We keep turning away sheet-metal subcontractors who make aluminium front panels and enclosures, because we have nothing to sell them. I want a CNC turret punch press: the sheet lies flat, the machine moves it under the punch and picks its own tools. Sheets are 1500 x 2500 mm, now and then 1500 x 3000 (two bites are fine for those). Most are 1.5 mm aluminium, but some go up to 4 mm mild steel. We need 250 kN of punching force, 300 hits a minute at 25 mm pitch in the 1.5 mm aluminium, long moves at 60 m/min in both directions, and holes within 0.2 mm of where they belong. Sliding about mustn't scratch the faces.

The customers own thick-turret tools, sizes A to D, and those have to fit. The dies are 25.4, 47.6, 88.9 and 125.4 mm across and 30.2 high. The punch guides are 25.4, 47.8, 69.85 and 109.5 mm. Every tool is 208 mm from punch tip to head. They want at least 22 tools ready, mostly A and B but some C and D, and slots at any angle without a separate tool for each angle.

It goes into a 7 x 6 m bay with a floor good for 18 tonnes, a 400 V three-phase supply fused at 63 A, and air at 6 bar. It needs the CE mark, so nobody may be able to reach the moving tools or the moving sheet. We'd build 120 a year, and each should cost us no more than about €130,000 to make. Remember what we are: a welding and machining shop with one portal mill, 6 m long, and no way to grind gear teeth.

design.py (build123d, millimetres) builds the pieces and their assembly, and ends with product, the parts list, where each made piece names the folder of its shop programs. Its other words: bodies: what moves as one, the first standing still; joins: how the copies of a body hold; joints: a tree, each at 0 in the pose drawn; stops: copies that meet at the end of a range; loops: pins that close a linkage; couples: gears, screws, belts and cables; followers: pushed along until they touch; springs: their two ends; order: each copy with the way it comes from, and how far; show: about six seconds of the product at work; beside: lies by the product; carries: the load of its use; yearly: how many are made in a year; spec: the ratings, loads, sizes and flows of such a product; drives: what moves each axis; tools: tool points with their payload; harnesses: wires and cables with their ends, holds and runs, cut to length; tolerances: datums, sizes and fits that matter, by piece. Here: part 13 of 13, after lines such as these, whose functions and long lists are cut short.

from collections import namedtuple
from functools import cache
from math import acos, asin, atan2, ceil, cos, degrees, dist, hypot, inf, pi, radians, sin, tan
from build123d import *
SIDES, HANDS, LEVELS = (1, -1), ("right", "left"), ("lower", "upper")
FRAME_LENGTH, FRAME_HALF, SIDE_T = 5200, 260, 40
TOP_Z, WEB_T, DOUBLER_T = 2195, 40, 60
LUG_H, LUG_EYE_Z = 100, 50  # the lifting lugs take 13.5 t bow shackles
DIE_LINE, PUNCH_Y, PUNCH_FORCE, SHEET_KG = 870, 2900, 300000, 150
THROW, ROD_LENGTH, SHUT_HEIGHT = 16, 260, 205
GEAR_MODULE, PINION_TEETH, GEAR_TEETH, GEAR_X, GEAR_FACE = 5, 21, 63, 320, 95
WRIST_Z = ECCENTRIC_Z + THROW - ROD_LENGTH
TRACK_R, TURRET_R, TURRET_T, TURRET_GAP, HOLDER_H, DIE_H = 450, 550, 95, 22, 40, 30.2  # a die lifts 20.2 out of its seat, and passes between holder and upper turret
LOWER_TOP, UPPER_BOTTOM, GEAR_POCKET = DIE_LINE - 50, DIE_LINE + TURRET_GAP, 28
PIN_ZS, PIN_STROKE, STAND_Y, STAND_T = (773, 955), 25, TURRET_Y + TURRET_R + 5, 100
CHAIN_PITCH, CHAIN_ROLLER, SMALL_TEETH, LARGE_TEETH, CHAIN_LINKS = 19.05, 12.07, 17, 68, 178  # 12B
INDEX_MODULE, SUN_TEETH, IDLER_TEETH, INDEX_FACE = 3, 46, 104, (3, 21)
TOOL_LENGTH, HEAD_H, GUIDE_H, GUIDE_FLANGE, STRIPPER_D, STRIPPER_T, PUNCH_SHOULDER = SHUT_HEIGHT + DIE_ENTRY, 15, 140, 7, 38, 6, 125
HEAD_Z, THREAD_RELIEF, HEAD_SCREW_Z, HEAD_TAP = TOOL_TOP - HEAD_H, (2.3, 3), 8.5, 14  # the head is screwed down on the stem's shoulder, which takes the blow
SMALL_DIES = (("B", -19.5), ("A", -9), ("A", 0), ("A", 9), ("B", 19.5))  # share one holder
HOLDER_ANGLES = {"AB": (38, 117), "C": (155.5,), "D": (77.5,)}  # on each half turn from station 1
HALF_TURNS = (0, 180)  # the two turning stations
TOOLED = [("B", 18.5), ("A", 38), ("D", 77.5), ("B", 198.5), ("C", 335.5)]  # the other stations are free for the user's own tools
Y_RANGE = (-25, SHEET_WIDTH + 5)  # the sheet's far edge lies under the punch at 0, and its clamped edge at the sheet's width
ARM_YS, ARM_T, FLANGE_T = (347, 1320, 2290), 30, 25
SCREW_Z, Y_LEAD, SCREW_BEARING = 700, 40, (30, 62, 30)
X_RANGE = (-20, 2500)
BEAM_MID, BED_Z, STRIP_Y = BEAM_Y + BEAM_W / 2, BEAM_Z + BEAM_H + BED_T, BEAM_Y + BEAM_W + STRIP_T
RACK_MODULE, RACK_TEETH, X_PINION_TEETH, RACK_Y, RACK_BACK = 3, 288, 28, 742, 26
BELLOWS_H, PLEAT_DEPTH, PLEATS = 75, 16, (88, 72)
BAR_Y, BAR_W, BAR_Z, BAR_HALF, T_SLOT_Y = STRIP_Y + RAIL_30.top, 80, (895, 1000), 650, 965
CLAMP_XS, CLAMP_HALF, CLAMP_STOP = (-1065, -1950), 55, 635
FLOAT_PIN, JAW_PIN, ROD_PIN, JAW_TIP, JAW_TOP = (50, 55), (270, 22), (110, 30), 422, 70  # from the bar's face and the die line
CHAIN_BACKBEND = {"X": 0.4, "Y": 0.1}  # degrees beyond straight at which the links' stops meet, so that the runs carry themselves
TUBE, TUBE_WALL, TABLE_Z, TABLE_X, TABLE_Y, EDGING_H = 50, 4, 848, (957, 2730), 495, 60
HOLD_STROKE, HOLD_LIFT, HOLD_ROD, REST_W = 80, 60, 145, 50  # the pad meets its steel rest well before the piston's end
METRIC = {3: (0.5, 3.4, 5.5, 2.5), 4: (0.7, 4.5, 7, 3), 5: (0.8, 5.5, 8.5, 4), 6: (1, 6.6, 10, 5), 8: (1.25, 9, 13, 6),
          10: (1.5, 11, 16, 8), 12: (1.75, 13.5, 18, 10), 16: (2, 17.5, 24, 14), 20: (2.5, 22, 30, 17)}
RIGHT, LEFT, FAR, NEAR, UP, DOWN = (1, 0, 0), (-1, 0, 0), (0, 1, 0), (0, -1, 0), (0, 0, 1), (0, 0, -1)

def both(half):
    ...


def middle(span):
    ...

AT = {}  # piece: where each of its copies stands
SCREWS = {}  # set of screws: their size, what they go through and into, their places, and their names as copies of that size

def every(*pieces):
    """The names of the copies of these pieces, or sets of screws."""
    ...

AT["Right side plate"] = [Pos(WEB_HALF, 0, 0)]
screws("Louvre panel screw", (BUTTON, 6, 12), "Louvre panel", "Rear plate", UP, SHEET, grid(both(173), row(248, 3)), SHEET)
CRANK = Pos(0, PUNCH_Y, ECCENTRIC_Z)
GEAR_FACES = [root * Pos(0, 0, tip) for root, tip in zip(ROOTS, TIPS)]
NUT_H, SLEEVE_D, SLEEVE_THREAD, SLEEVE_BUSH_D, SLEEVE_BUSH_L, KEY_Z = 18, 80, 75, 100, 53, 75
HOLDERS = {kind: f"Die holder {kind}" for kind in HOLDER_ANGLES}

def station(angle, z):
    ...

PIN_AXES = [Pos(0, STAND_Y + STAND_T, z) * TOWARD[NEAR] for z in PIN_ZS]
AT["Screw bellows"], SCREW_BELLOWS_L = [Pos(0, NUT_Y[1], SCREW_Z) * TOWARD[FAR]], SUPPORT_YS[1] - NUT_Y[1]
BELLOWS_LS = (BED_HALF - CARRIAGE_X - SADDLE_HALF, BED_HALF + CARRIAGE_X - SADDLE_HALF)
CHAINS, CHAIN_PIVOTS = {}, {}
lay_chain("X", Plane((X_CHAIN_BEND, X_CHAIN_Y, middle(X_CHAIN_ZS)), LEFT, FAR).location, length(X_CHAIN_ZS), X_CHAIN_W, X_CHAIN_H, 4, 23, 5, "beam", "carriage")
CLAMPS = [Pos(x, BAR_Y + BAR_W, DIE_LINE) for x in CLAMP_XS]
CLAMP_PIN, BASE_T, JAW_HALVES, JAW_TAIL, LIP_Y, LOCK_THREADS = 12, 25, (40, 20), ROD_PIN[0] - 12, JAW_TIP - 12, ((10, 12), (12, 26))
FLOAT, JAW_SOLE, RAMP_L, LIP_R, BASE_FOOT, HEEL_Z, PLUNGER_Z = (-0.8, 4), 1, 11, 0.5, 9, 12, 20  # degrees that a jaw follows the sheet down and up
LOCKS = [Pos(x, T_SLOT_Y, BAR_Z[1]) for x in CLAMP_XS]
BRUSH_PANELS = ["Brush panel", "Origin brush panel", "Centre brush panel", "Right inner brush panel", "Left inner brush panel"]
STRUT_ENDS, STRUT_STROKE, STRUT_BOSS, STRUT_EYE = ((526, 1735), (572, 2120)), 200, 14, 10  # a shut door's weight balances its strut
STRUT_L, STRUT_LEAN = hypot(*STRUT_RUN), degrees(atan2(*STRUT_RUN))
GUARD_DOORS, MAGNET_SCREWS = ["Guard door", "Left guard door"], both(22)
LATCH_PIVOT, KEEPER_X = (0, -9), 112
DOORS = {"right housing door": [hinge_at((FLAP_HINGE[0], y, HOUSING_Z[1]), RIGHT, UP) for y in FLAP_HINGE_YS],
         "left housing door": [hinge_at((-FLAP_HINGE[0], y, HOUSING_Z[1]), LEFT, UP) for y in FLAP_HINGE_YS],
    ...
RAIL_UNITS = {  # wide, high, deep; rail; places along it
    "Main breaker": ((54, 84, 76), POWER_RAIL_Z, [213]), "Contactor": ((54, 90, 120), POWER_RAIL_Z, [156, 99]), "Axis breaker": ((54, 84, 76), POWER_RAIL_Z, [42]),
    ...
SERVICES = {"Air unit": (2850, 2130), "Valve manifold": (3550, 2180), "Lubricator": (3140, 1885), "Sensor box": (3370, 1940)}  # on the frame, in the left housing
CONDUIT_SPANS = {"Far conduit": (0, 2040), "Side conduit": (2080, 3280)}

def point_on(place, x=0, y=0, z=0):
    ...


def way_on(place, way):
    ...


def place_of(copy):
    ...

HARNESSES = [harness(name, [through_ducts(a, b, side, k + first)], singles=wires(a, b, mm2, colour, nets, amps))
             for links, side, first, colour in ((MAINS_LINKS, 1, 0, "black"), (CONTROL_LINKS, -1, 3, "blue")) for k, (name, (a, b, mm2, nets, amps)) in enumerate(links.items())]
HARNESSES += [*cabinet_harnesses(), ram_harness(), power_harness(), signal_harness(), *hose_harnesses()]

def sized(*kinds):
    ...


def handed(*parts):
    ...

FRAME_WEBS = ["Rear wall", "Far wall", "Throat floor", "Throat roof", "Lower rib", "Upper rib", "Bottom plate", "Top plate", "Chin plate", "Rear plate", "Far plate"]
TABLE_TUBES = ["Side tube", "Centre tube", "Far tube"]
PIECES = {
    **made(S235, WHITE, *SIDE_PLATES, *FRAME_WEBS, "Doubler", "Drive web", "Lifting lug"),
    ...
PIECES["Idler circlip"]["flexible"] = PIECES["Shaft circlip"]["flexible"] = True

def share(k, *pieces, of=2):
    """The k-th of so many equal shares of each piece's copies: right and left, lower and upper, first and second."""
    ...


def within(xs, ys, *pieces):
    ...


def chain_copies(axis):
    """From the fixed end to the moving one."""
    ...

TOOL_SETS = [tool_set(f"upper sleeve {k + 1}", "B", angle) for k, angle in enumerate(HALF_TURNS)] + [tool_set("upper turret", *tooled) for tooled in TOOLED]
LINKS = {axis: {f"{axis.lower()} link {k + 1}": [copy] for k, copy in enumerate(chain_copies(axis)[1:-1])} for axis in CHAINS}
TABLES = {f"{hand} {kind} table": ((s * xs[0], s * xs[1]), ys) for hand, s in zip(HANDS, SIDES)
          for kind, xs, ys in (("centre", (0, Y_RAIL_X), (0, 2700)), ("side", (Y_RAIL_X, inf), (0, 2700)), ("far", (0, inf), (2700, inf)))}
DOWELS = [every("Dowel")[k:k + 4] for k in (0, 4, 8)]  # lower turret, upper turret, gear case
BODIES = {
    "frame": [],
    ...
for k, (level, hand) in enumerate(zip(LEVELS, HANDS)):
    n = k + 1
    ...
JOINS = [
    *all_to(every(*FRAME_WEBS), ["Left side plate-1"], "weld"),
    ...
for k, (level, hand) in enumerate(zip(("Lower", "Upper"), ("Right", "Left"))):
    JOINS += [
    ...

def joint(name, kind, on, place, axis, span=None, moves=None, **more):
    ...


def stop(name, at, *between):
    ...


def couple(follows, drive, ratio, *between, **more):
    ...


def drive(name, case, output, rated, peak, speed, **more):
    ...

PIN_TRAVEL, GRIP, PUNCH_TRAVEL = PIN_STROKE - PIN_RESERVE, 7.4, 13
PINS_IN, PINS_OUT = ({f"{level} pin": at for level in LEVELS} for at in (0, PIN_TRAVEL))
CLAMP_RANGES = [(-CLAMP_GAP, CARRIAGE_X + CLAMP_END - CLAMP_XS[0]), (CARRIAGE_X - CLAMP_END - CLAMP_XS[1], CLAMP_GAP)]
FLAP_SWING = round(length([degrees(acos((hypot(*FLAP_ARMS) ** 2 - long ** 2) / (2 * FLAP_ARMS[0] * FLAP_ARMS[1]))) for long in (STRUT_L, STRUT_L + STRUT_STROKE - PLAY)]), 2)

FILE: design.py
JOINTS = [
    joint("y axis", "slide", "frame", AT["Nut housing"][0], FAR, Y_RANGE, "beam"),
    joint("y screw", "hinge", "frame", AT["Ball screw"][0], FAR),
    joint("x axis", "slide", "beam", AT["Saddle"][0], RIGHT, X_RANGE, "carriage"),
    joint("x pinion", "hinge", "carriage", AT["X pinion"][0], UP),
    joint("eccentric", "hinge", "frame", CRANK, RIGHT),
    joint("ram rotor", "hinge", "frame", AT["Ram pinion"][0], RIGHT),
    joint("rod", "hinge", "eccentric", AT["Connecting rod"][0], RIGHT),
    joint("ram", "slide", "frame", AT["Ram bush"][0], UP, (-2 * THROW, 0)),
    joint("turret", "hinge", "frame", AT["Upper turret"][0], UP, moves="upper turret", after=PINS_OUT),
    joint("turret shaft", "hinge", "frame", AT["Pillow block"][0], UP),
    joint("lower turret", "hinge", "frame", AT["Lower turret"][0], UP),
    joint("index shaft", "hinge", "frame", AT["Pillow block"][2], UP),
    joint("c axis", "hinge", "upper turret", GEAR_FACES[1], UP, moves="upper sun"),
    joint("lower sun", "hinge", "lower turret", GEAR_FACES[0], UP),
    joint("origin pin", "slide", "frame", AT["Origin cylinder"][0], UP, (0, PIN_STROKE)),
    joint("slug bin", "slide", "frame", AT["Slug bin"][0], LEFT, (0, 500), loose=True),
]
STOPS = [stop("y axis", Y_RANGE[0], "Nut housing-1", "Y buffer-1"), stop("y axis", Y_RANGE[1], "Ball nut-1", "Tail buffer-1"),
         stop("x axis", X_RANGE[0], "X block-1", "X buffer-1"), stop("x axis", X_RANGE[1], "X block-2", "X buffer-2"),
         *(stop("origin pin", at, "Origin rod-1", "Origin cylinder-1") for at in (0, PIN_STROKE))]
COUPLES = [
    couple("y screw", "y axis", -360 / Y_LEAD, "Ball screw-1", "Ball nut-1", unit=True),
    couple("x pinion", "x axis", -360 / (pi * RACK_MODULE * X_PINION_TEETH), "X pinion-1", "Rack-1"),
    couple("ram rotor", "eccentric", -GEAR_TEETH / PINION_TEETH, "Ram pinion-1", "Ram gear-1"),
    couple("turret shaft", "turret", LARGE_TEETH / SMALL_TEETH, "Drive sprocket-2", "Turret sprocket-2", belt="Turret chain-2"),
    couple("lower turret", "turret shaft", SMALL_TEETH / LARGE_TEETH, "Turret sprocket-1", "Drive sprocket-1", belt="Turret chain-1"),
    couple("index shaft", "c axis", 1, "Drive pulley-2", "Index pulley-2", belt="Index belt-2"),
    couple("lower sun", "index shaft", 1, "Index pulley-1", "Drive pulley-1", belt="Index belt-1"),
]
DRIVES = [  # motor torque x ratio x efficiency; cylinders at 6 bar, less their return springs
    drive("y axis", "Y motor case-1", "Y motor shaft-1", 3680, 11000, 1250),
    drive("x axis", "X motor case-1", "X motor shaft-1", 1400, 4200, 1320),
    drive("eccentric", "Ram motor case-1", "Ram motor shaft-1", 1760, 6150, 2400, brake=True),
    drive("turret", "Turret motor case-1", "Turret motor shaft-1", 570, 1700, 180),
    drive("c axis", "Index motor case-1", "Index motor shaft-1", 80, 240, 600, brake=True, **{"with": "turret"}),
    drive("origin pin", "Origin cylinder-1", "Origin rod-1", 1750, 1820, 200),
]
LOOPS, FOLLOWERS = [{"between": ["rod", "ram"], "at": [0, PUNCH_Y, WRIST_Z], "axis": list(RIGHT)}], []
SPRINGS = [{"copy": f"{piece}-1", "from": ["beam", point_on(AT[piece][0], y=BELLOWS_H - 10)], "to": ["carriage", point_on(AT[piece][0], y=BELLOWS_H - 10, z=long)]}
           for piece, long in zip(handed("bellows"), BELLOWS_LS)]
SPRINGS.append({"copy": "Screw bellows-1", "from": ["frame", point_on(AT["Screw bellows"][0], 45, 45, SCREW_BELLOWS_L)], "to": ["beam", point_on(AT["Screw bellows"][0], 45, 45)]})
for door, swing, meeting, lock in [
        ("right guard door", 191, ("Guard door-1", "Right guard side-1"), None), ("left guard door", 191, ("Left guard door-1", "Left guard side-1"), None),
        ("cabinet door", 201, ("Hinge door leaf-9", "Cabinet shell-1"), "cabinet lock")]:
    hinge = DOORS[door][0]
    JOINTS.append(joint(door, "hinge", "frame", hinge, [round(v) for v in hinge.z_axis.direction], (0, swing), holds_by="hand", **({"after": {lock: 90}} if lock else {})))
    STOPS.append(stop(door, swing, *meeting))
JOINTS.append(joint("cabinet lock", "hinge", "cabinet door", AT["Lock cam"][0], RIGHT, holds_by=["Lock insert-1", "Lock barrel-1"]))
for k, (level, hand) in enumerate(zip(LEVELS, HANDS)):
    n, clamp, strut = k + 1, CLAMPS[k], share(k, "Strut tube", "Strut rod")
    for side, sun, idler, sleeve in (("lower", "lower sun", k, f"Die sleeve-{n}"), ("upper", "c axis", k + 2, f"Punch sleeve-{n}")):
        JOINTS += [joint(f"{side} idler {n}", "hinge", f"{side} turret", AT["Idler stud"][idler], UP), joint(f"{side} sleeve {n}", "hinge", f"{side} turret", AT["Sleeve bush"][idler], UP)]
        COUPLES += [couple(f"{side} idler {n}", sun, -SUN_TEETH / IDLER_TEETH, f"Idler gear-{idler + 1}", f"Sun gear-{idler // 2 + 1}"),
                    couple(f"{side} sleeve {n}", f"{side} idler {n}", -IDLER_TEETH / SUN_TEETH, sleeve, f"Idler gear-{idler + 1}")]
    JOINTS += [
        joint(f"{level} pin", "slide", "frame", PIN_AXES[k], FAR, (0, PIN_TRAVEL)),
        joint(f"{hand} hold-down", "slide", "frame", AT["Hold-down cylinder"][k], DOWN, (0, HOLD_LIFT)),
        joint(f"clamp {n}", "slide", "carriage", LOCKS[k], RIGHT, CLAMP_RANGES[k], after={f"clamp lock {n}": 30}, holds_by=[f"Clamp base-{n}", "Clamp bar-1"]),
        joint(f"clamp lock {n}", "screw", f"clamp {n}", LOCKS[k], UP, (0, 9 * 360), pitch=METRIC[12][0], comes_out=True),
        joint(f"lower jaw {n}", "hinge", f"clamp {n}", clamp * Pos(0, *FLOAT_PIN), RIGHT, FLOAT, holds_by=[f"Plunger pin-{n}", f"Lower jaw-{n}"]),
        joint(f"plunger {n}", "slide", f"clamp {n}", AT["Plunger pin"][k] * Pos(0, 0, BASE_T - 4), FAR, (-1, 0)),
        joint(f"upper jaw {n}", "hinge", f"lower jaw {n}", clamp * Pos(0, *JAW_PIN), LEFT, (0, 2.75)),
        joint(f"grip {n}", "slide", f"lower jaw {n}", AT["Clamp cylinder"][k], UP, (0, GRIP), after={f"lower jaw {n}": 0}),
        joint(f"{hand} latch", "hinge", "frame", AT["Latch lever"][k] * Pos(*LATCH_PIVOT), (0, 0, -SIDES[k]), (0, 177), holds_by=[f"Latch lever-{n}", f"Latch base-{n}"]),
        joint(f"{hand} housing door", "hinge", "frame", DOORS[f"{hand} housing door"][0], (0, -SIDES[k], 0), (0, FLAP_SWING), after={f"{hand} latch": 90}, holds_by=strut),
        joint(f"{hand} strut rod", "hinge", "frame", AT["Strut rod"][k], FAR),
        joint(f"{hand} strut", "slide", f"{hand} strut rod", AT["Strut tube"][k] * Pos(0, 0, STRUT_L / 2), [round(v, 6) for v in AT["Strut tube"][k].z_axis.direction], (0, STRUT_STROKE)),
    ]
    STOPS += [stop(f"{level} pin", 0, f"Shot pin-{n}", share(k, "Locating bush")[1]), stop(f"{level} pin", PIN_TRAVEL, f"Pin rod-{n}", f"Pin cylinder-{n}"),
              stop(f"{hand} hold-down", 0, f"Hold-down rod-{n}", f"Hold-down cylinder-{n}"), stop(f"{hand} hold-down", HOLD_LIFT, f"Hold-down pad-{n}", f"Hold-down rest-{n}"),
              *(stop(f"lower jaw {n}", at, f"Lower jaw-{n}", f"Clamp base-{n}") for at in FLOAT),
              stop(f"grip {n}", 0, f"Clamp rod-{n}", f"Clamp cylinder-{n}"), stop(f"grip {n}", GRIP, f"Upper jaw-{n}", f"Lower jaw-{n}"),
              stop(f"clamp {n}", CLAMP_RANGES[k][k], "Clamp base-1", "Clamp base-2"), stop(f"clamp {n}", CLAMP_RANGES[k][1 - k], f"Clamp base-{n}", every("Clamp stop screw")[1 - k]),
              stop(f"{hand} latch", 0, f"Latch lever-{n}", f"Latch base-{n}"), stop(f"{hand} housing door", FLAP_SWING, *strut), stop(f"{hand} strut", STRUT_STROKE, *strut)]
    LOOPS.append({"between": [f"{hand} strut", f"{hand} housing door"], "at": point_on(AT["Strut tube"][k], z=STRUT_L), "axis": list(FAR)})
    LOOPS.append({"between": [f"upper jaw {n}", f"grip {n}"], "type": "slot", "at": point_on(clamp, 0, *ROD_PIN), "axis": list(RIGHT), "along": list(FAR)})
    FOLLOWERS.append({"joint": f"plunger {n}", "between": [f"Plunger pin-{n}", f"Lower jaw-{n}"], "toward": 1})
    DRIVES += [drive(f"{level} pin", f"Pin cylinder-{n}", f"Pin rod-{n}", 1750, 1870, 300), drive(f"{hand} hold-down", f"Hold-down cylinder-{n}", f"Hold-down rod-{n}", 1750, 1870, 300),
               drive(f"grip {n}", f"Clamp cylinder-{n}", f"Clamp rod-{n}", 1690, 1700, 100)]
# The striker drives a tool down on its lifter spring; when the guide has landed, the punch goes on against its stripping spring.
for n, tool in enumerate(TOOL_SETS, 1):
    JOINTS += [joint(f"guide {n}", "slide", tool.seat, tool.place * Pos(0, 0, KEY_Z), UP, (-TURRET_GAP, 0)),
               joint(f"punch {n}", "slide", f"guide {n}", tool.place * Pos(0, 0, KEY_Z), UP, (-PUNCH_TRAVEL, 0))]
    FOLLOWERS += [{"joint": f"{part} {n}", "between": [tool.head, "Striker-1"], "toward": 1} for part in ("guide", "punch")]
    SPRINGS += [{"copy": tool.lifter_spring, "from": [tool.seat, point_on(tool.place, z=TURRET_T)], "to": [f"guide {n}", point_on(tool.place, z=GUIDE_H - GUIDE_FLANGE)]},
                {"copy": tool.stripping_spring, "from": [f"guide {n}", point_on(tool.place, z=GUIDE_H)], "to": [f"punch {n}", point_on(tool.place, z=HEAD_Z)]}]
# A chain's links hang on each other from both of its ends, and the pins of one pivot close it.
CLOSING_PIVOTS, LINK_PIVOTS = {"X": 19, "Y": 15}, {}
CHAIN_LIES = {"X": {"limp": True}, "Y": {"holds_by": "load"}}  # the X chain lies in its tray; the Y chain stands free: the beam swings its links, and they fall back on their stops
for axis, links in CHAINS.items():
    bodies, closing = [links.fixed_to, *LINKS[axis], links.moves_with], CLOSING_PIVOTS[axis]
    pins = [pivot * Pos(0, 0, (links.wide - links.wall) / 2) for pivot in CHAIN_PIVOTS[axis]]
    for k in [*range(closing), *range(len(pins) - 1, closing, -1)]:
        (on, link), across = (bodies[k:k + 2], UP) if k < closing else (bodies[k:k + 2][::-1], DOWN)
        LINK_PIVOTS[link], straight = k, -180 / links.bent * (k >= links.straight)
        JOINTS.append(joint(link, "hinge", on, pins[k], way_on(pins[k], across), (straight - CHAIN_BACKBEND[axis], straight + links.swing), **CHAIN_LIES[axis]))
    LOOPS.append({"between": bodies[closing:closing + 2], "at": point_on(pins[closing]), "axis": way_on(pins[closing], UP)})


FEED_STEP = CHAINS["X"].pitch
HITS = [(28, 1100), (35, 1200), (42, 1300)]
ROUND_HIT = 360 - TOOLED[3][1]


def link_turns(axis, travel):
    """How far each pivot has turned when the moving end has come so far: the bend rolls half that way along the chain, and keeps its height."""
    chain = CHAINS[axis]
    centre, long = chain.straight + (chain.bent - travel / chain.pitch) / 2, chain.bent  # of the bend, in links
    for _ in range(12):
        turns = [180 / long * max(0, min(k + 1, centre + long / 2) - max(k, centre - long / 2)) for k in range(len(CHAIN_PIVOTS[axis]))]
        long /= sum(sin(radians(sum(turns[:k]))) for k in range(len(turns))) * tan(pi / (2 * chain.bent))
    turns = [round(turn - 180 / chain.bent * (k >= chain.straight), 3) + 0 for k, turn in enumerate(turns)]
    return {link: turns[LINK_PIVOTS[link]] for link in list(LINKS[axis])[1:-1]}


def feed(start, finish, seconds, turning=None):
    """Carriage and beam gather speed and slow down again, and their chains roll with them. turning: joints that go from one angle to another meanwhile."""
    count, moves = abs(finish[0] - start[0]), []
    for k in range(1, count + 1):
        steps, y = (a + (b - a) * k / count for a, b in zip(start, finish))
        pose = {"x axis": steps * FEED_STEP, "y axis": y, **{name: a + (b - a) * k / count for name, (a, b) in (turning or {}).items()}}
        moves.append({"move": {name: round(value, 3) for name, value in pose.items()} | link_turns("X", pose["x axis"]) | link_turns("Y", y),
                      "seconds": round(seconds * (acos(1 - 2 * k / count) - acos(1 - 2 * (k - 1) / count)) / pi, 3), "steady": True})
    return moves


# Order of assembly
def put(what, way=None, travel=None, **more):
    """A step for all copies of a piece, for a group (@name) or for a list of copies."""
    names = what if isinstance(what, list) else [what] if what[0] == "@" else every(what)
    return {"put": names, **({"from": list(way), "travel": travel} if way else {}), **more}


def fasten(*what, via=()):
    """Steps that drive screws in, one for each way that their heads face. via: further moves outward, for those on the right; mirrored on the left."""
    names, steps = [name for some in what for name in (every(some) if isinstance(some, str) else some)], {}
    centre = sum(place_of(name).position.X for name in names) / len(names)
    for name in names:
        screw, place = next(s for s in SCREWS.values() if name in s.names), place_of(name)
        way, side = tuple(round(v, 5) + 0 for v in place.z_axis.direction), -1 if via and place.position.X < centre - 1 else 1
        steps.setdefault((way, screw.length + screw.sunk + 2, side), []).append(name)
    return [put(some, path=[[travel * v for v in way], *([side * x, y, z] for x, y, z in via)]) if via else put(some, way, travel) for (way, travel, side), some in steps.items()]


def group(name, *steps):
    return {"group": name, "steps": [step for step in steps if step.get("put") != []]}


OUT, IN = (RIGHT, LEFT), (LEFT, RIGHT)  # by side
SIDEWAYS = [(700, 0, 0)]  # out of the throat
TO_SHEET, TO_FRAME = (UP, DOWN), (DOWN, UP)  # by level


def frame_steps():
    return [
        group("right side", put("Right side plate"), put(["Doubler-1", "Long ladder-1", "Earth stud-1"], LEFT, 50)),
        group("frame", put("Left side plate"), put(["Doubler-2"], RIGHT, 50), *(put(web, RIGHT, 500) for web in FRAME_WEBS[:2]), put("Drive web", FAR, 800),
              *(put(web, RIGHT, 500) for web in FRAME_WEBS[2:-1]), *(put([part], FAR, 4800) for part in every("Cable trough")),
              put(["Long ladder-2", "Short ladder-2", "Far plate-1"], RIGHT, 500), put(["Short ladder-1"], LEFT, 50), put("@right side", RIGHT, 200), put("Lifting lug", UP, 200),
              *(put(share(k, piece), OUT[k], 500) for k in (0, 1) for piece in ("Foot plate", "Foot gusset"))),
        put(every("Mount pad", "Mount jack")), put("@frame", UP, 200), put("Mount nut", UP, 60),
    ]


def ram_steps():
    bearings = [share(k, "Case bearing inner", "Case bearing outer", of=3) for k in range(3)]
    steps = [
        group("ram guide", put("Ram guide"), put("Ram bush", DOWN, 230), put("Ram seal", DOWN, 30), put(["Oil elbow-2"], LEFT, 30)),
        put("@ram guide", path=[[0, 0, -40], [600, 0, 0]]), *fasten("Ram guide screw", via=SIDEWAYS),
        group("rod and ram", put("Connecting rod"), put("Big end bush", RIGHT, 130), put("Small end bush", RIGHT, 130), put("Ram", DOWN, 150), put("Wrist pin", RIGHT, 150), put(["Oil elbow-1"], UP, 30)),
        put("@rod and ram", UP, 1200), put("Striker shim", DOWN, 50), put("Striker", DOWN, 50), *fasten("Striker screw", via=SIDEWAYS), put("Eccentric shaft", RIGHT, 700),
    ]
    for k, hand in enumerate(HANDS):
        steps += [group(f"{hand} bearing housing", put(share(k, "Bearing housing")), put(share(k, "Shaft seal"), IN[k], 30)), put(f"@{hand} bearing housing", OUT[k], 400),
                  *[put(["Locating ring-1"], LEFT, 400)] * k, put(share(k, "Main bearing inner", "Main bearing outer"), OUT[k], 400),
                  *[put(["Shaft nut-1", "Locating ring-2"], LEFT, 200)] * k, put(share(k, "Bearing retainer"), OUT[k], 400)]
    return steps + [
        *fasten("Retainer screw"), *(put([f"Grease nipple-{k + 1}"], path=[[0, 0, 80], [-80 * s, 0, 0], [0, 0, 600]]) for k, s in enumerate(SIDES)),
        group("pinion", put("Ram pinion"), put(bearings[0], LEFT, 30)), put("@pinion", RIGHT, 250),
        put("Gear spacer", RIGHT, 320), put("Gear key", path=[[0, 0, 30], [200, 0, 0]]), put("Ram gear", RIGHT, 150), put("Gear nut", RIGHT, 50), *(put(bearing, RIGHT, 30) for bearing in bearings[1:]),
        group("gear case", put("Gear case"), put(["Case plug-1"], UP, 30), put(["Case plug-2"], DOWN, 30)), put("@gear case", RIGHT, 250), put(DOWELS[2], RIGHT, 60), *fasten("Gear case screw"),
        put(every("Ram motor case", "Ram motor shaft"), RIGHT, 200), *fasten("Ram motor screw"), put("Encoder coupling", LEFT, 60),
        group("encoder", put("Encoder plate"), put(every("Encoder case", "Encoder shaft"), LEFT, 50), *fasten("Encoder screw")), put("@encoder", LEFT, 60), *fasten("Encoder plate screw"),
    ]


def turret_steps(k):
    level, sheet, frame = LEVELS[k], TO_SHEET[k], TO_FRAME[k]
    name = level.title()
    near, (far_cone, far_cup) = (share(2 * k + end, "Turret bearing inner", "Turret bearing outer", of=4) for end in (0, 1))
    index_near, index_far = (share(2 * k + end, "Index bearing inner", "Index bearing outer", of=4) for end in (0, 1))
    dies = [put(every(*HOLDERS.values()), UP, 60), *fasten("Die holder screw"), put(every(*sized("Die"), "Slot die"), UP, 40), *fasten("Die screw"),
            put("Turret brush", UP, 60), *fasten("Turret brush screw")]
    punches = [put("Gear cover", DOWN, 20), *fasten("Gear cover screw"), put(every(*sized("Guide bush")), UP, 110),
               put([name for name in every(*sized("Lifter spring")) if name in BODIES["upper turret"]], UP, 50), put(every(*sized("Guide")), UP, 150), put(every(*sized("Punch")), DOWN, 220),
               put("@slot tool 1", UP, 150), put("@slot tool 2", UP, 150), put(every(*sized("Stripping spring")), UP, 80), put(every(*sized("Punch head")), UP, 30), *fasten("Head screw")]
    slot_tools = [group(f"slot tool {j + 1}", put(share(j, "Slot guide")), put([f"Lifter spring B-{j + 1}"], DOWN, 150), put(share(j, "Slot punch"), DOWN, 220),
                        put(share(j, "Punch key"), (FAR, NEAR)[j], 40), put(share(j, "Slot stripper"), DOWN, 20)) for j in (0, 1)]
    idlers = [group(f"{level} idler {j + 1}", put(share(2 * k + j, "Idler gear", of=4)), put(share(2 * k + j, "Idler bearing inner", "Idler bearing outer", of=4), DOWN, 30)) for j in (0, 1)]
    return [
        *idlers, *slot_tools * k,
        group(f"{level} hub", put(f"{name} hub"), put([far_cup], sheet, 70), put(near, frame, 70), put(share(k, "Hub seal"), frame, 30)),  # on the press
        group(f"{level} disc", put(f"{name} turret"), *(put([bush], [round(-v, 5) + 0 for v in place_of(bush).z_axis.direction], 30) for bush in share(k, "Locating bush")),
              put(share(k, "Sleeve bush", "Idler stud"), sheet, 100), put(f"@{level} hub", frame, 120), *fasten(share(k, "Hub screw")), put([f"Grease nipple-{k + 3}"], FAR, 30),
              put(share(k, "Turret sprocket"), frame, 30), *fasten(share(k, "Sprocket screw"))),
        group(f"{level} turret", put(f"{name} support"), put(f"@{level} disc", sheet, 600), put([far_cone], sheet, 100), put(share(k, "Turret nut"), sheet, 80),
              put(index_near, frame, 70), put(f"{name} index shaft", sheet, 620), put(index_far, sheet, 80),
              *(put([key], path=[[0, 15, 0], [60 * v for v in way]]) for key, way in zip(share(k, "Index key"), (frame, sheet))),
              put(share(k, "Sun gear"), sheet, 50), *(put([clip], way, 50) for clip, way in zip(share(k, "Shaft circlip"), (frame, sheet))), put(share(k, "Index pulley"), frame, 50),
              put(("Die sleeve", "Punch sleeve")[k], sheet, 120), put(share(k, "Sleeve nut"), frame, 60), *(put(f"@{level} idler {j}", sheet, 50) for j in (1, 2)),
              put(share(k, "Idler circlip"), sheet, 20), *(dies, punches)[k]),
        put(f"@{level} turret", RIGHT, 1300), *fasten(share(k, "Support screw")), put(DOWELS[k][:2], sheet, 85),
        group(f"{level} pin cylinder", put(share(k, "Pin cylinder", "Pin rod")), put(share(k, "Shot pin"), NEAR, 30)),
        group(f"{level} pin stand", put(f"{name} pin stand"), put(share(k, "Pin bush"), NEAR, 100), put(f"@{level} pin cylinder", FAR, 140), *fasten(share(k, "Pin cylinder screw"))),
        put(f"@{level} pin stand", path=[[0, 40, 0], [700, 0, 0]]), *fasten(share(k, "Pin stand screw"), via=SIDEWAYS),
        *(put([dowel], path=[[85 * v for v in sheet], [-700 * s, 0, 0]]) for dowel, s in zip(DOWELS[k][2:], SIDES)),
    ]


def upright_steps(k):
    name, wheel = ("turret drive", "index drive")[k], ("Drive sprocket", "Drive pulley")[k]
    return [
        group(f"{name} shaft", put(share(k, "Upright shaft")), *(step for end in (0, 1) for step in (
            put(share(2 * k + end, "Pillow block", "Pillow insert", of=4), TO_FRAME[end], 300), put(share(end, wheel), TO_FRAME[end], 200))),
            *fasten(share(k, "Insert screw"), f"{wheel} screw"), put(share(k, "Shaft key"), FAR, 20), put(share(k, "Shaft coupling"), UP, 60)),
        group(name, put(share(k, "Tension plate")), put(share(k, "Pillow pad", "Motor shelf"), RIGHT, 50), put(f"@{name} shaft", RIGHT, 200), *fasten(share(k, "Pillow block screw"))),
        put(f"@{name}", FAR, 800), *fasten(share(k, "Tension plate screw"), via=[(0, 800, 0)]), put(("Turret chain", "Index belt")[k], in_place="threaded"),
    ]


def shelf_motor_steps(k):
    """Through the far hatch, once the upper belt has passed over both upright shafts."""
    motor = every(*(f"{('Turret', 'Index')[k]} motor {part}" for part in ("case", "shaft")))
    return [put(motor, path=[[0, 0, 80], [0, 800, 0]]), *fasten(share(k, "Shelf motor screw"), via=[(0, 0, 5), (30, 0, 0), (0, 800, 0)])]


def feed_steps():
    steps = []
    for k, hand in enumerate(HANDS):
        steps += [group(f"{hand} girder", put(share(k, "Rail girder")), put(share(k, "Rail pad"), UP, 50), put(share(k, "Girder arm"), DOWN, 150), put(share(k, "Arm flange"), IN[k], 50)),
                  put(f"@{hand} girder", OUT[k], 800), *fasten(share(k, "Arm screw"))]
    steps += [
        put("Y rail", UP, 50), *fasten("Y rail screw"), put(every("Y block")[1::2], NEAR, 850), put(every("Y block")[::2], NEAR, 400),
        group("y screw", put(every("Ball screw", "Ball nut")), put("Nut housing", NEAR, 350), *fasten("Ball nut screw"), put(["Oil elbow-3"], RIGHT, 30), put("Screw bellows", FAR, 1800),
              *(step for k, way in enumerate((NEAR, FAR)) for step in (
                  put(("Y buffer", "Tail buffer")[k], way, 250), put(share(k, "Bearing cap"), way, 200), put(share(k, "Screw bearing inner", "Screw bearing outer"), way, 200),
                  put(("Motor support", "Tail support")[k], way, 200), put(share(k, "Screw locknut"), way, 200))), *fasten("Bearing cap screw"), put("Y coupling", NEAR, 200)),
        put("@y screw", path=[[0, 40, 0], [0, 0, 100], [1200, 0, 0]]), *fasten("Screw support screw", via=[(0, 0, 40), *SIDEWAYS]), put(every("Y motor case", "Y motor shaft"), NEAR, 600), *fasten("Y motor screw"),
        group("beam", put("Crossbeam"), put("Rail bed", UP, 50), put("Rail strip", FAR, 50), put(every("Beam leg", "Beam tongue"), DOWN, 50), put(every("Beam foot", "Tongue foot"), DOWN, 50),
              put(["Earth stud-2"], NEAR, 30), put(every("Oil distributor", "Line clip"), NEAR, 30), *fasten("Distributor screw", "Line clip screw"),
              put("Top rail", UP, 50), put("Front rail", FAR, 50), put("Rack", UP, 50), *fasten("Top rail screw", "Front rail screw", "Rack screw"),
              put(every("X block")[1::2], LEFT, 1300), put(every("X block")[::2], LEFT, 900), put("X buffer", UP, 60), *fasten("X buffer screw")),
        put("@beam", path=[[0, 0, 160], [3400, 0, 0]]), *fasten(within(both(inf), (0, BEAM_MID), "Y block screw"), via=[(0, -700, 0)]), *fasten(within(both(inf), (BEAM_MID, inf), "Y block screw")),
        *fasten("Tongue screw", via=[(0, 300, 0), *SIDEWAYS]),
        *(put(f"@{hand} centre table", path=[[0, 0, 30], [s * 4, 0, 0], [0, 600, 0], [0, 0, 60], [s * 1000, 0, 0]]) for hand, s in zip(HANDS, SIDES)),
        put("Clamp bar", FAR, 100), *fasten("Clamp bar screw"), put("Apron", UP, 80), put("Saddle", UP, 80), *fasten("Saddle screw", "Apron screw"),
        group("x motor", put(every("X motor case", "X motor shaft")), put("X pinion", DOWN, 70)), put("@x motor", UP, 100), *fasten("X motor screw", via=[(200, 0, 0)]), put("Rack oiler", UP, 60),
    ]
    for k in (0, 1):
        steps += [group(f"clamp {k + 1}", put(share(k, "Lower jaw")), put(share(k, "Clamp cylinder", "Clamp rod"), UP, 80), *fasten(share(k, "Clamp cylinder screw")),
                        put(share(k, "Upper jaw"), FAR, 300), put(share(k, "Jaw pin"), RIGHT, 100), put(share(k, "Clamp base"), NEAR, 80), put(share(k, "Float pin"), RIGHT, 130),
                        put(share(k, "Plunger case", "Plunger pin"), NEAR, 30)),
                  put(share(k, "T-nut"), OUT[k], 300), put(f"@clamp {k + 1}", UP, 150)]
    return steps + [put("Lock spindle", UP, 60), put("Lock lever", UP, 30), put("Lever pin", way_on(AT["Lever pin"][0], UP), 30), *fasten("Clamp stop screw")]


def table_steps():
    steps = []
    for name, region in TABLES.items():
        hand, kind, _ = name.split()
        k = HANDS.index(hand)
        below = [put(within(*region, *pieces), DOWN, 60) for pieces in (("Leg plate", "Table post", "Girder post", "Bracket post", "Origin plate", *CONDUIT_SPANS), ("Table leg", "Bracket arm"))]
        deck = share(k, f"{kind.title()} deck") if kind != "far" else []
        steps += [group(name, put(within(*region, *TABLE_TUBES)), put(within(*region, "Runner", "Short runner"), UP, 60), *below, put(within(*region, "Bracket flange"), IN[k], 50), put(within(*region, "Table gusset"), NEAR, 50),
                        put(deck, UP, 50), put(within(*region, "Levelling foot"), DOWN, 80))]
    return steps


def guard_steps(k):
    hand, name = HANDS[k], HANDS[k].title()
    fittings = [put("Air inlet", NEAR, 50), put(["Panel nut-5"], FAR, 50)] if k else [put("Sight pane", FAR, 50), put("Housing switch", NEAR, 50), *fasten("Sight pane screw", "Housing switch screw")]
    return [
        group(f"{hand} hold-down", put(share(k, "Hold-down bracket")), put(share(k, "Hold-down cylinder", "Hold-down rod"), UP, 100), *fasten(share(k, "Hold-down screw")),
              put(share(k, "Hold-down pad"), DOWN, 30), *[put("Clamp sensor", NEAR, 30), *fasten("Clamp sensor screw")] * k),
        put(f"@{hand} hold-down", OUT[k], 600), *fasten(share(k, "Hold-down bracket screw"), via=[(0, 120, 0), (SIDES[k] * 700, 0, 0)]),
        group(f"{hand} guard", put(f"{name} guard side"), put(f"{name} guard roof", UP, 60), put(f"{name} guard front", IN[k], 400), put(GUARD_DOORS[k], OUT[k], 50),
              put(share(k + 2, "Hinge pin leaf", "Hinge door leaf", of=5), OUT[k], 30), put(share(k, "Door pane", "Rear pane", "Door magnet"), IN[k], 60),
              put([f"Snap bush-{k + 1}"], UP, 40), put(share(k, "Door switch"), IN[k], 400), put(share(k, "Door handle", "Jog panel"), OUT[k], 50), *fasten(share(k, "Door magnet screw", "Handle screw", "Jog panel screw", "Door switch screw")),
              put([f"Stop button-{(3, 2)[k]}"], OUT[k], 60), put([f"Panel nut-{(6, 2)[k]}"], IN[k], 60), *([] if k else [put("Warp sensor", FAR, 50), *fasten("Warp sensor screw")])),
        put(f"@{hand} guard", OUT[k], 700), *fasten(share(k, "Guard screw")),
        group(f"{hand} housing", put(f"{name} housing"), put(share(k, "Strut boss")[:1], FAR, 50), *fittings), put(f"@{hand} housing", OUT[k], 700), *fasten(share(k, "Housing screw")),
    ]


def housing_door_steps(k):
    hand, name, from_inside = HANDS[k], HANDS[k].title(), [[0, 30, 0], [SIDES[k] * 150, 0, 0]]
    door = [copy for copy in BODIES[f"{hand} housing door"] if not copy.startswith(("Hinge", "Strut pin"))]  # held open for the strut's last pin
    return [
        group(f"{hand} housing door", put(share(k, "Door rim")), put(share(k, "Door channel"), IN[k], 60), put(f"{name} housing door", OUT[k], 60),
              put(share(k, "Latch keeper"), NEAR, 30), put(share(k, "Strut boss")[1:], IN[k], 80),
              *([] if k else [put("Motor cap", RIGHT, 50), put("Cap grille", RIGHT, 50), *fasten("Motor cap screw"), put("Housing magnet", NEAR, 40), *fasten("Housing magnet screw")])),
        put(share(k, "Strut tube", "Strut rod"), OUT[k], 300), put(share(k, "Strut pin")[:1], path=from_inside),
        put(f"@{hand} housing door", OUT[k], 400), put(share(k, "Strut pin")[1:], path=[*from_inside, [0, -300, 0]], aside={copy: [SIDES[k] * 400, 0, 0] for copy in door}),
        put(share(k, "Hinge pin leaf", "Hinge door leaf", of=5), UP, 30), put(share(k, "Latch base", "Latch lever"), NEAR, 30),
    ]


def chain_steps():
    return [put(["Chain anchor-2"], RIGHT, 50), *fasten(share(1, "Chain anchor screw")),
            group("chain bracket", put("Chain bracket"), put("Bracket gusset", DOWN, 80)), put("@chain bracket", NEAR, 100), *fasten("Chain bracket screw"),
            group("chain tray", put("Chain tray"), put("Feed tray", RIGHT, 30), put("Tray bracket", DOWN, 30)), put("@chain tray", path=[[0, -30, 0], [-600, 0, 0]]), *fasten("Tray screw"),
            group("hood", put("Hood top"), put("Right hood cheek", RIGHT, 50), put("Left hood cheek", LEFT, 50), put("Chain shelf", LEFT, 50)),
            put("@hood", UP, 400), *fasten("Hood screw"), put(chain_copies("X"), path=[[0, 0, 25], [0, -200, 0]]), put(chain_copies("Y"), RIGHT, 200),
            *fasten("X fixed end screw", "X moving end screw", share(1, "Y chain screw")), put("Y moving end screw", path=[[0, 0, 90], [300, 0, 0]])]


def cover_steps():
    steps = [put(["Chain anchor-1"], FAR, 200), *fasten(share(0, "Chain anchor screw", "Y chain screw")),
             put("Hood panel", NEAR, 150), *fasten("Hood panel screw"), put(every(*handed("bellows")), UP, 100), put("Bellows guide", NEAR, 30), *fasten("Bellows guide screw")]
    for k, hand in enumerate(HANDS):
        steps += [group(f"{hand} end cap", put(share(k, "End cap")), put(share(k, "End cap cheek"), DOWN, 200)), put(f"@{hand} end cap", UP, 200), put(f"{hand.title()} low cover", NEAR, 400)]
    return steps + [*fasten("End cap screw", "Low cover screw"), *(put(share(k, "Low cover end"), OUT[k], 50) for k in (0, 1)), *fasten("Cover end screw"),
                    put(every("Louvre panel", "Nameplate"), NEAR, 100), put("Drive hatch", FAR, 100), put("Ram hatch", UP, 200),
                    *fasten("Louvre panel screw", "Nameplate screw", "Drive hatch screw", "Ram hatch screw"), put("Slug bin", LEFT, 500)]


def cabinet_steps():
    return [
        group("board", put("Interface board"), put(["Board carrier-1"], FAR, 130), put(["Board carrier-2"], NEAR, 130)),
        group("cabinet door", put("Cabinet door"), put(["Earth stud-4"], LEFT, 40), put(every("Outlet filter", "Door gasket"), LEFT, 40),
              put(every("Lock barrel", "Lock insert"), RIGHT, 60), put(["Panel nut-4"], LEFT, 50), put("Lock cam", LEFT, 30), *fasten("Lock screw")),
        group("cabinet", put("Cabinet floor"), *(put([half], DOWN, 30) for half in every("Plinth")), put("Cabinet shell", UP, 30), put("Plate rail", UP, 2000), put("Cabinet roof", UP, 30), put("Cabinet sill", RIGHT, 50),
              put("Eye bolt", UP, 30), put("Eye nut", DOWN, 30), put(every("Control panel", "Keyboard shelf", "Main switch", "Handwheel") + ["Stop button-1"], LEFT, 100),
              put(["Panel nut-1", "Panel nut-3"], RIGHT, 70), put("Switch block", RIGHT, 50), *fasten("Control panel screw", "Keyboard screw"),
              put(["Earth stud-3"], path=[[0, -60, 0], [150, 0, 0]]), put(["Supply gland-1", *every("Snap bush")[2:]], path=[[0, 0, 30], [150, 0, 0], [0, 0, 150], [500, 0, 0]]), put("Gland nut", DOWN, 30), put("Mounting plate", RIGHT, 500), *fasten("Mounting plate screw"),
              put(every("Ram drive", "Axis drive", "DIN rail", "Earth bar", "Wiring duct"), RIGHT, 500), *fasten("Ram drive screw", "Axis drive screw", "DIN rail screw", "Earth bar screw"),
              put(every(*RAIL_UNITS), RIGHT, 500), put("@board", RIGHT, 500), put("Filter fan", FAR, 120)),
        put("@cabinet", LEFT, 1000), put("Floor duct", FAR, 1000), *fasten("Duct screw"), put("Foot switch", LEFT, 500),
    ]


ORDER = [
    *frame_steps(), *ram_steps(), *table_steps(), *feed_steps(), put("Anvil shim", RIGHT, 600), put("Anvil", RIGHT, 600), *fasten("Anvil screw", via=SIDEWAYS),
    *turret_steps(0), *turret_steps(1), *upright_steps(0), *fasten("Chain jack screw", via=SIDEWAYS), *upright_steps(1), *shelf_motor_steps(0), *shelf_motor_steps(1),
    *(put(f"@{hand} {kind} table", OUT[k], 1500) for k, hand in enumerate(HANDS) for kind in ("side", "far")),
    *(step for ys, clear in (((0, ARM_YS[1]), 400), ((ARM_YS[1], inf), 170)) for step in fasten(within(both(inf), ys, "Post screw"), via=[(0, 0, 40), (0, clear, 0), (2800, 0, 0)])),
    *fasten("Girder post screw", via=[(0, 0, 50), (2200, 0, 0)]), *fasten("Table bracket screw"),
    put(every("Origin cylinder", "Origin rod"), DOWN, 60), *fasten("Origin cylinder screw"), put("Stop box", DOWN, 30), *fasten("Stop box screw"),
    *(put([panel], OUT[place_of(panel).position.X < 0 or panel.startswith("Left")], 3000) for panel in sorted(every(*BRUSH_PANELS), key=lambda panel: abs(place_of(panel).position.X))),
    *fasten("Brush screw", "Centre brush screw", via=[(0, 0, 200), (2800, 0, 0)]), put("Origin pin", UP, 80), put("End edging", NEAR, 80), *(put(share(k, "Side edging", "Far edging"), OUT[k], 50) for k in (0, 1)), *fasten("End edging screw", "Side edging screw"),
    put("Brush flap", UP, 200), put(every(*SERVICES), LEFT, 200), *fasten("Service screw", "Sensor box screw"), put("Check valve", NEAR, 30),
    put("Guard mesh", NEAR, 200), *fasten("Guard mesh screw"), put("Guard plate", NEAR, 50), *fasten("Guard plate screw"),
    *guard_steps(0), *guard_steps(1), *chain_steps(), *cabinet_steps(),  # now all is wired and piped
    *(put(guard, path=[[0, 0, -150], [s * 30, 0, 0], [0, 2800, 0]]) for guard, s in zip(handed("throat guard"), SIDES)), *fasten("Throat guard screw", via=[(30, 0, 0), (0, 2800, 0)]),
    *(put([rest], path=[[0, 0, -170], [s * 50, 0, 0], [0, 400, 0], [s * 2800, 0, 0]]) for rest, s in zip(every("Hold-down rest"), SIDES)), *fasten("Rest screw", via=[(0, 400, 0), (2800, 0, 0)]),
    put("Front hatch", LEFT, 300), *fasten("Front hatch screw"), put("@cabinet door", path=[[0, 20, 0], [80, 0, 0]]), put(share(4, "Hinge pin leaf", "Hinge door leaf", of=5), FAR, 30),
    *housing_door_steps(0), *housing_door_steps(1), *cover_steps(),
]

product = {
    "name": "CNC turret punch press",
    "yearly": 120,
    "pieces": PIECES, "bodies": BODIES, "joins": JOINS, "joints": JOINTS, "stops": STOPS, "loops": LOOPS, "couples": COUPLES, "followers": FOLLOWERS, "springs": SPRINGS, "drives": DRIVES,
    # The bar moves the sheet by both clamps, while its weight lies on the brushes.
    "tools": [{"on": "Clamp bar-1", "at": [middle(CLAMP_XS), BAR_Y + BAR_W + JAW_TIP, DIE_LINE], "payload_kg": SHEET_KG}],
    "carries": [{"on": ["Brush panel-1", "Centre brush panel-1"], "newtons": 10 * SHEET_KG}],
    # Supplies: 3 x 400 V, 51 A, from the works by 4 x 16 mm2, through the main switch and breaker Q1 (63 A). Contactors K1 and K2 in series feed the ram drive
    # and, by Q2 (20 A) and terminals X1, the axis drives. Q3 (4 A) feeds the ram motor's fan and the unit G1, whose 24 V 20 A go out from fuse terminals X2;
    # the interface board fuses its own at 3 A. Air at 6 bar comes to the plug on the left housing; the lubricator gives oil at 15 bar.
    #   ram motor, its brake and fan      ram drive, from its capacitor bank; Q3   4 x 25 screened; 2 x 0.75; 4 x 1
    #   Y motor                           axis drive 1                             4 x 2.5 screened, down the rear column
    #   X motor                           axis drive 2                             4 x 1.5 screened, through both energy chains
    #   turret and index motors           axis drives 3 and 4                      4 x 1.5 and, with the brake, 6 x 1.5 screened
    #   five motor encoders               their drives                             6 x 0.5 screened each
    #   eccentric encoder, jog panels     CNC                                      6 x 0.25 screened; 9 x 0.25 each
    #   reed switches, warp sensor,
    #   clamp sensor, pressure and
    #   oil switches                      board J2                                 0.34 leads to the sensor box, then 15 x 0.34
    #   foot switch                       board J3                                 3 x 0.5
    #   four valves, oil pump             board J5, J6                             5 x 0.5; 2 x 0.75
    #   four stops, three door switches   safety relay K3                          two channels; it drops K1, K2 and the drives' torque
    #   dump valve                        K3, off 1.5 s after a stop or ACCESS     7 x 0.5 to the sensor box; a third input takes the site's mat or light barrier
    #   two guard locks, power to release K3, on 1.5 s after a stop or ACCESS      a core of their own in that cable
    #   cabinet fan, CNC                  X2                                       2 x 1.5 each
    #   frame, beam, cabinet, its door    earth bar                                16, 6, 10 and 6 mm2, each to a stud
    "harnesses": HARNESSES,
    "beside": every("Foot switch"),
    "order": ORDER,
    # Each die holder is set under its guide bushes with a mandrel, and its two fitted holes are then finish-reamed with the turret.
    "tolerances": {"together": [[holder, "Lower turret"] for holder in HOLDERS.values()]},

    "show": [
        {"move": {"grip 1": GRIP, "grip 2": GRIP, "lower jaw 1": 0, "lower jaw 2": 0, **PINS_OUT}, "seconds": 0.4},
        *feed((0, 0), HITS[0], 1.9, {"turret": (0, ROUND_HIT)}),
        {"move": PINS_IN, "seconds": 0.15},
        {"move": {"eccentric": 360}, "seconds": 0.4},
        {"move": PINS_OUT, "seconds": 0.15},
        *feed(HITS[0], HITS[1], 0.5, {"turret": (ROUND_HIT, HALF_TURNS[1])}),
        {"move": PINS_IN, "seconds": 0.15},
        {"move": {"eccentric": 720}, "seconds": 0.4},
        *feed(HITS[1], HITS[2], 0.5, {"c axis": (0, 90)}),
        {"move": {"eccentric": 1080}, "seconds": 0.4},
        *feed(HITS[2], (0, 0), 2.8),
    ],
    "spec": {
        "size": [2 * TABLE_X[1], FRAME_LENGTH, TOP_Z + LUG_H],
        "grams": 16000000,
        "volts": 400, "watts": 35000,
        "mates": [
            *([f"{HOLDERS[kind]}-1", f"turret die {size} holder", point_on(station(HOLDER_ANGLES[kind][0] + off, LOWER_TOP + HOLDER_H)), list(UP)]
              for kind, (size, off) in (("AB", SMALL_DIES[2]), ("AB", SMALL_DIES[0]), ("C", ("C", 0)), ("D", ("D", 0)))),
            ["Clamp bar-1", "T-slot 14"], ["Rail pad-1", "rail bed 35"], ["Rail strip-1", "rail bed 30"], ["Nut housing-1", "nut housing 40"], ["Motor support-1", "servo 180 input"],
            ["Saddle-1", "planetary square 115 mount"], ["Motor shelf-1", "planetary square 115 mount"], ["Pillow pad-1", "UCP 207 frame"], ["Encoder plate-1", "encoder 58 mount"],
            ["Left guard side-1", "22 hole"],
        ],
        "work": [{"drive": "eccentric", "by": "motor", "out": "ram", "travel": 2 * THROW, "newtons": PUNCH_FORCE, "rated": 6150000}],
        "loads": [{"on": "Anvil-1", "newtons": PUNCH_FORCE, "way": list(DOWN)}, {"on": "Striker-1", "newtons": PUNCH_FORCE, "way": list(UP)}],
    },
}
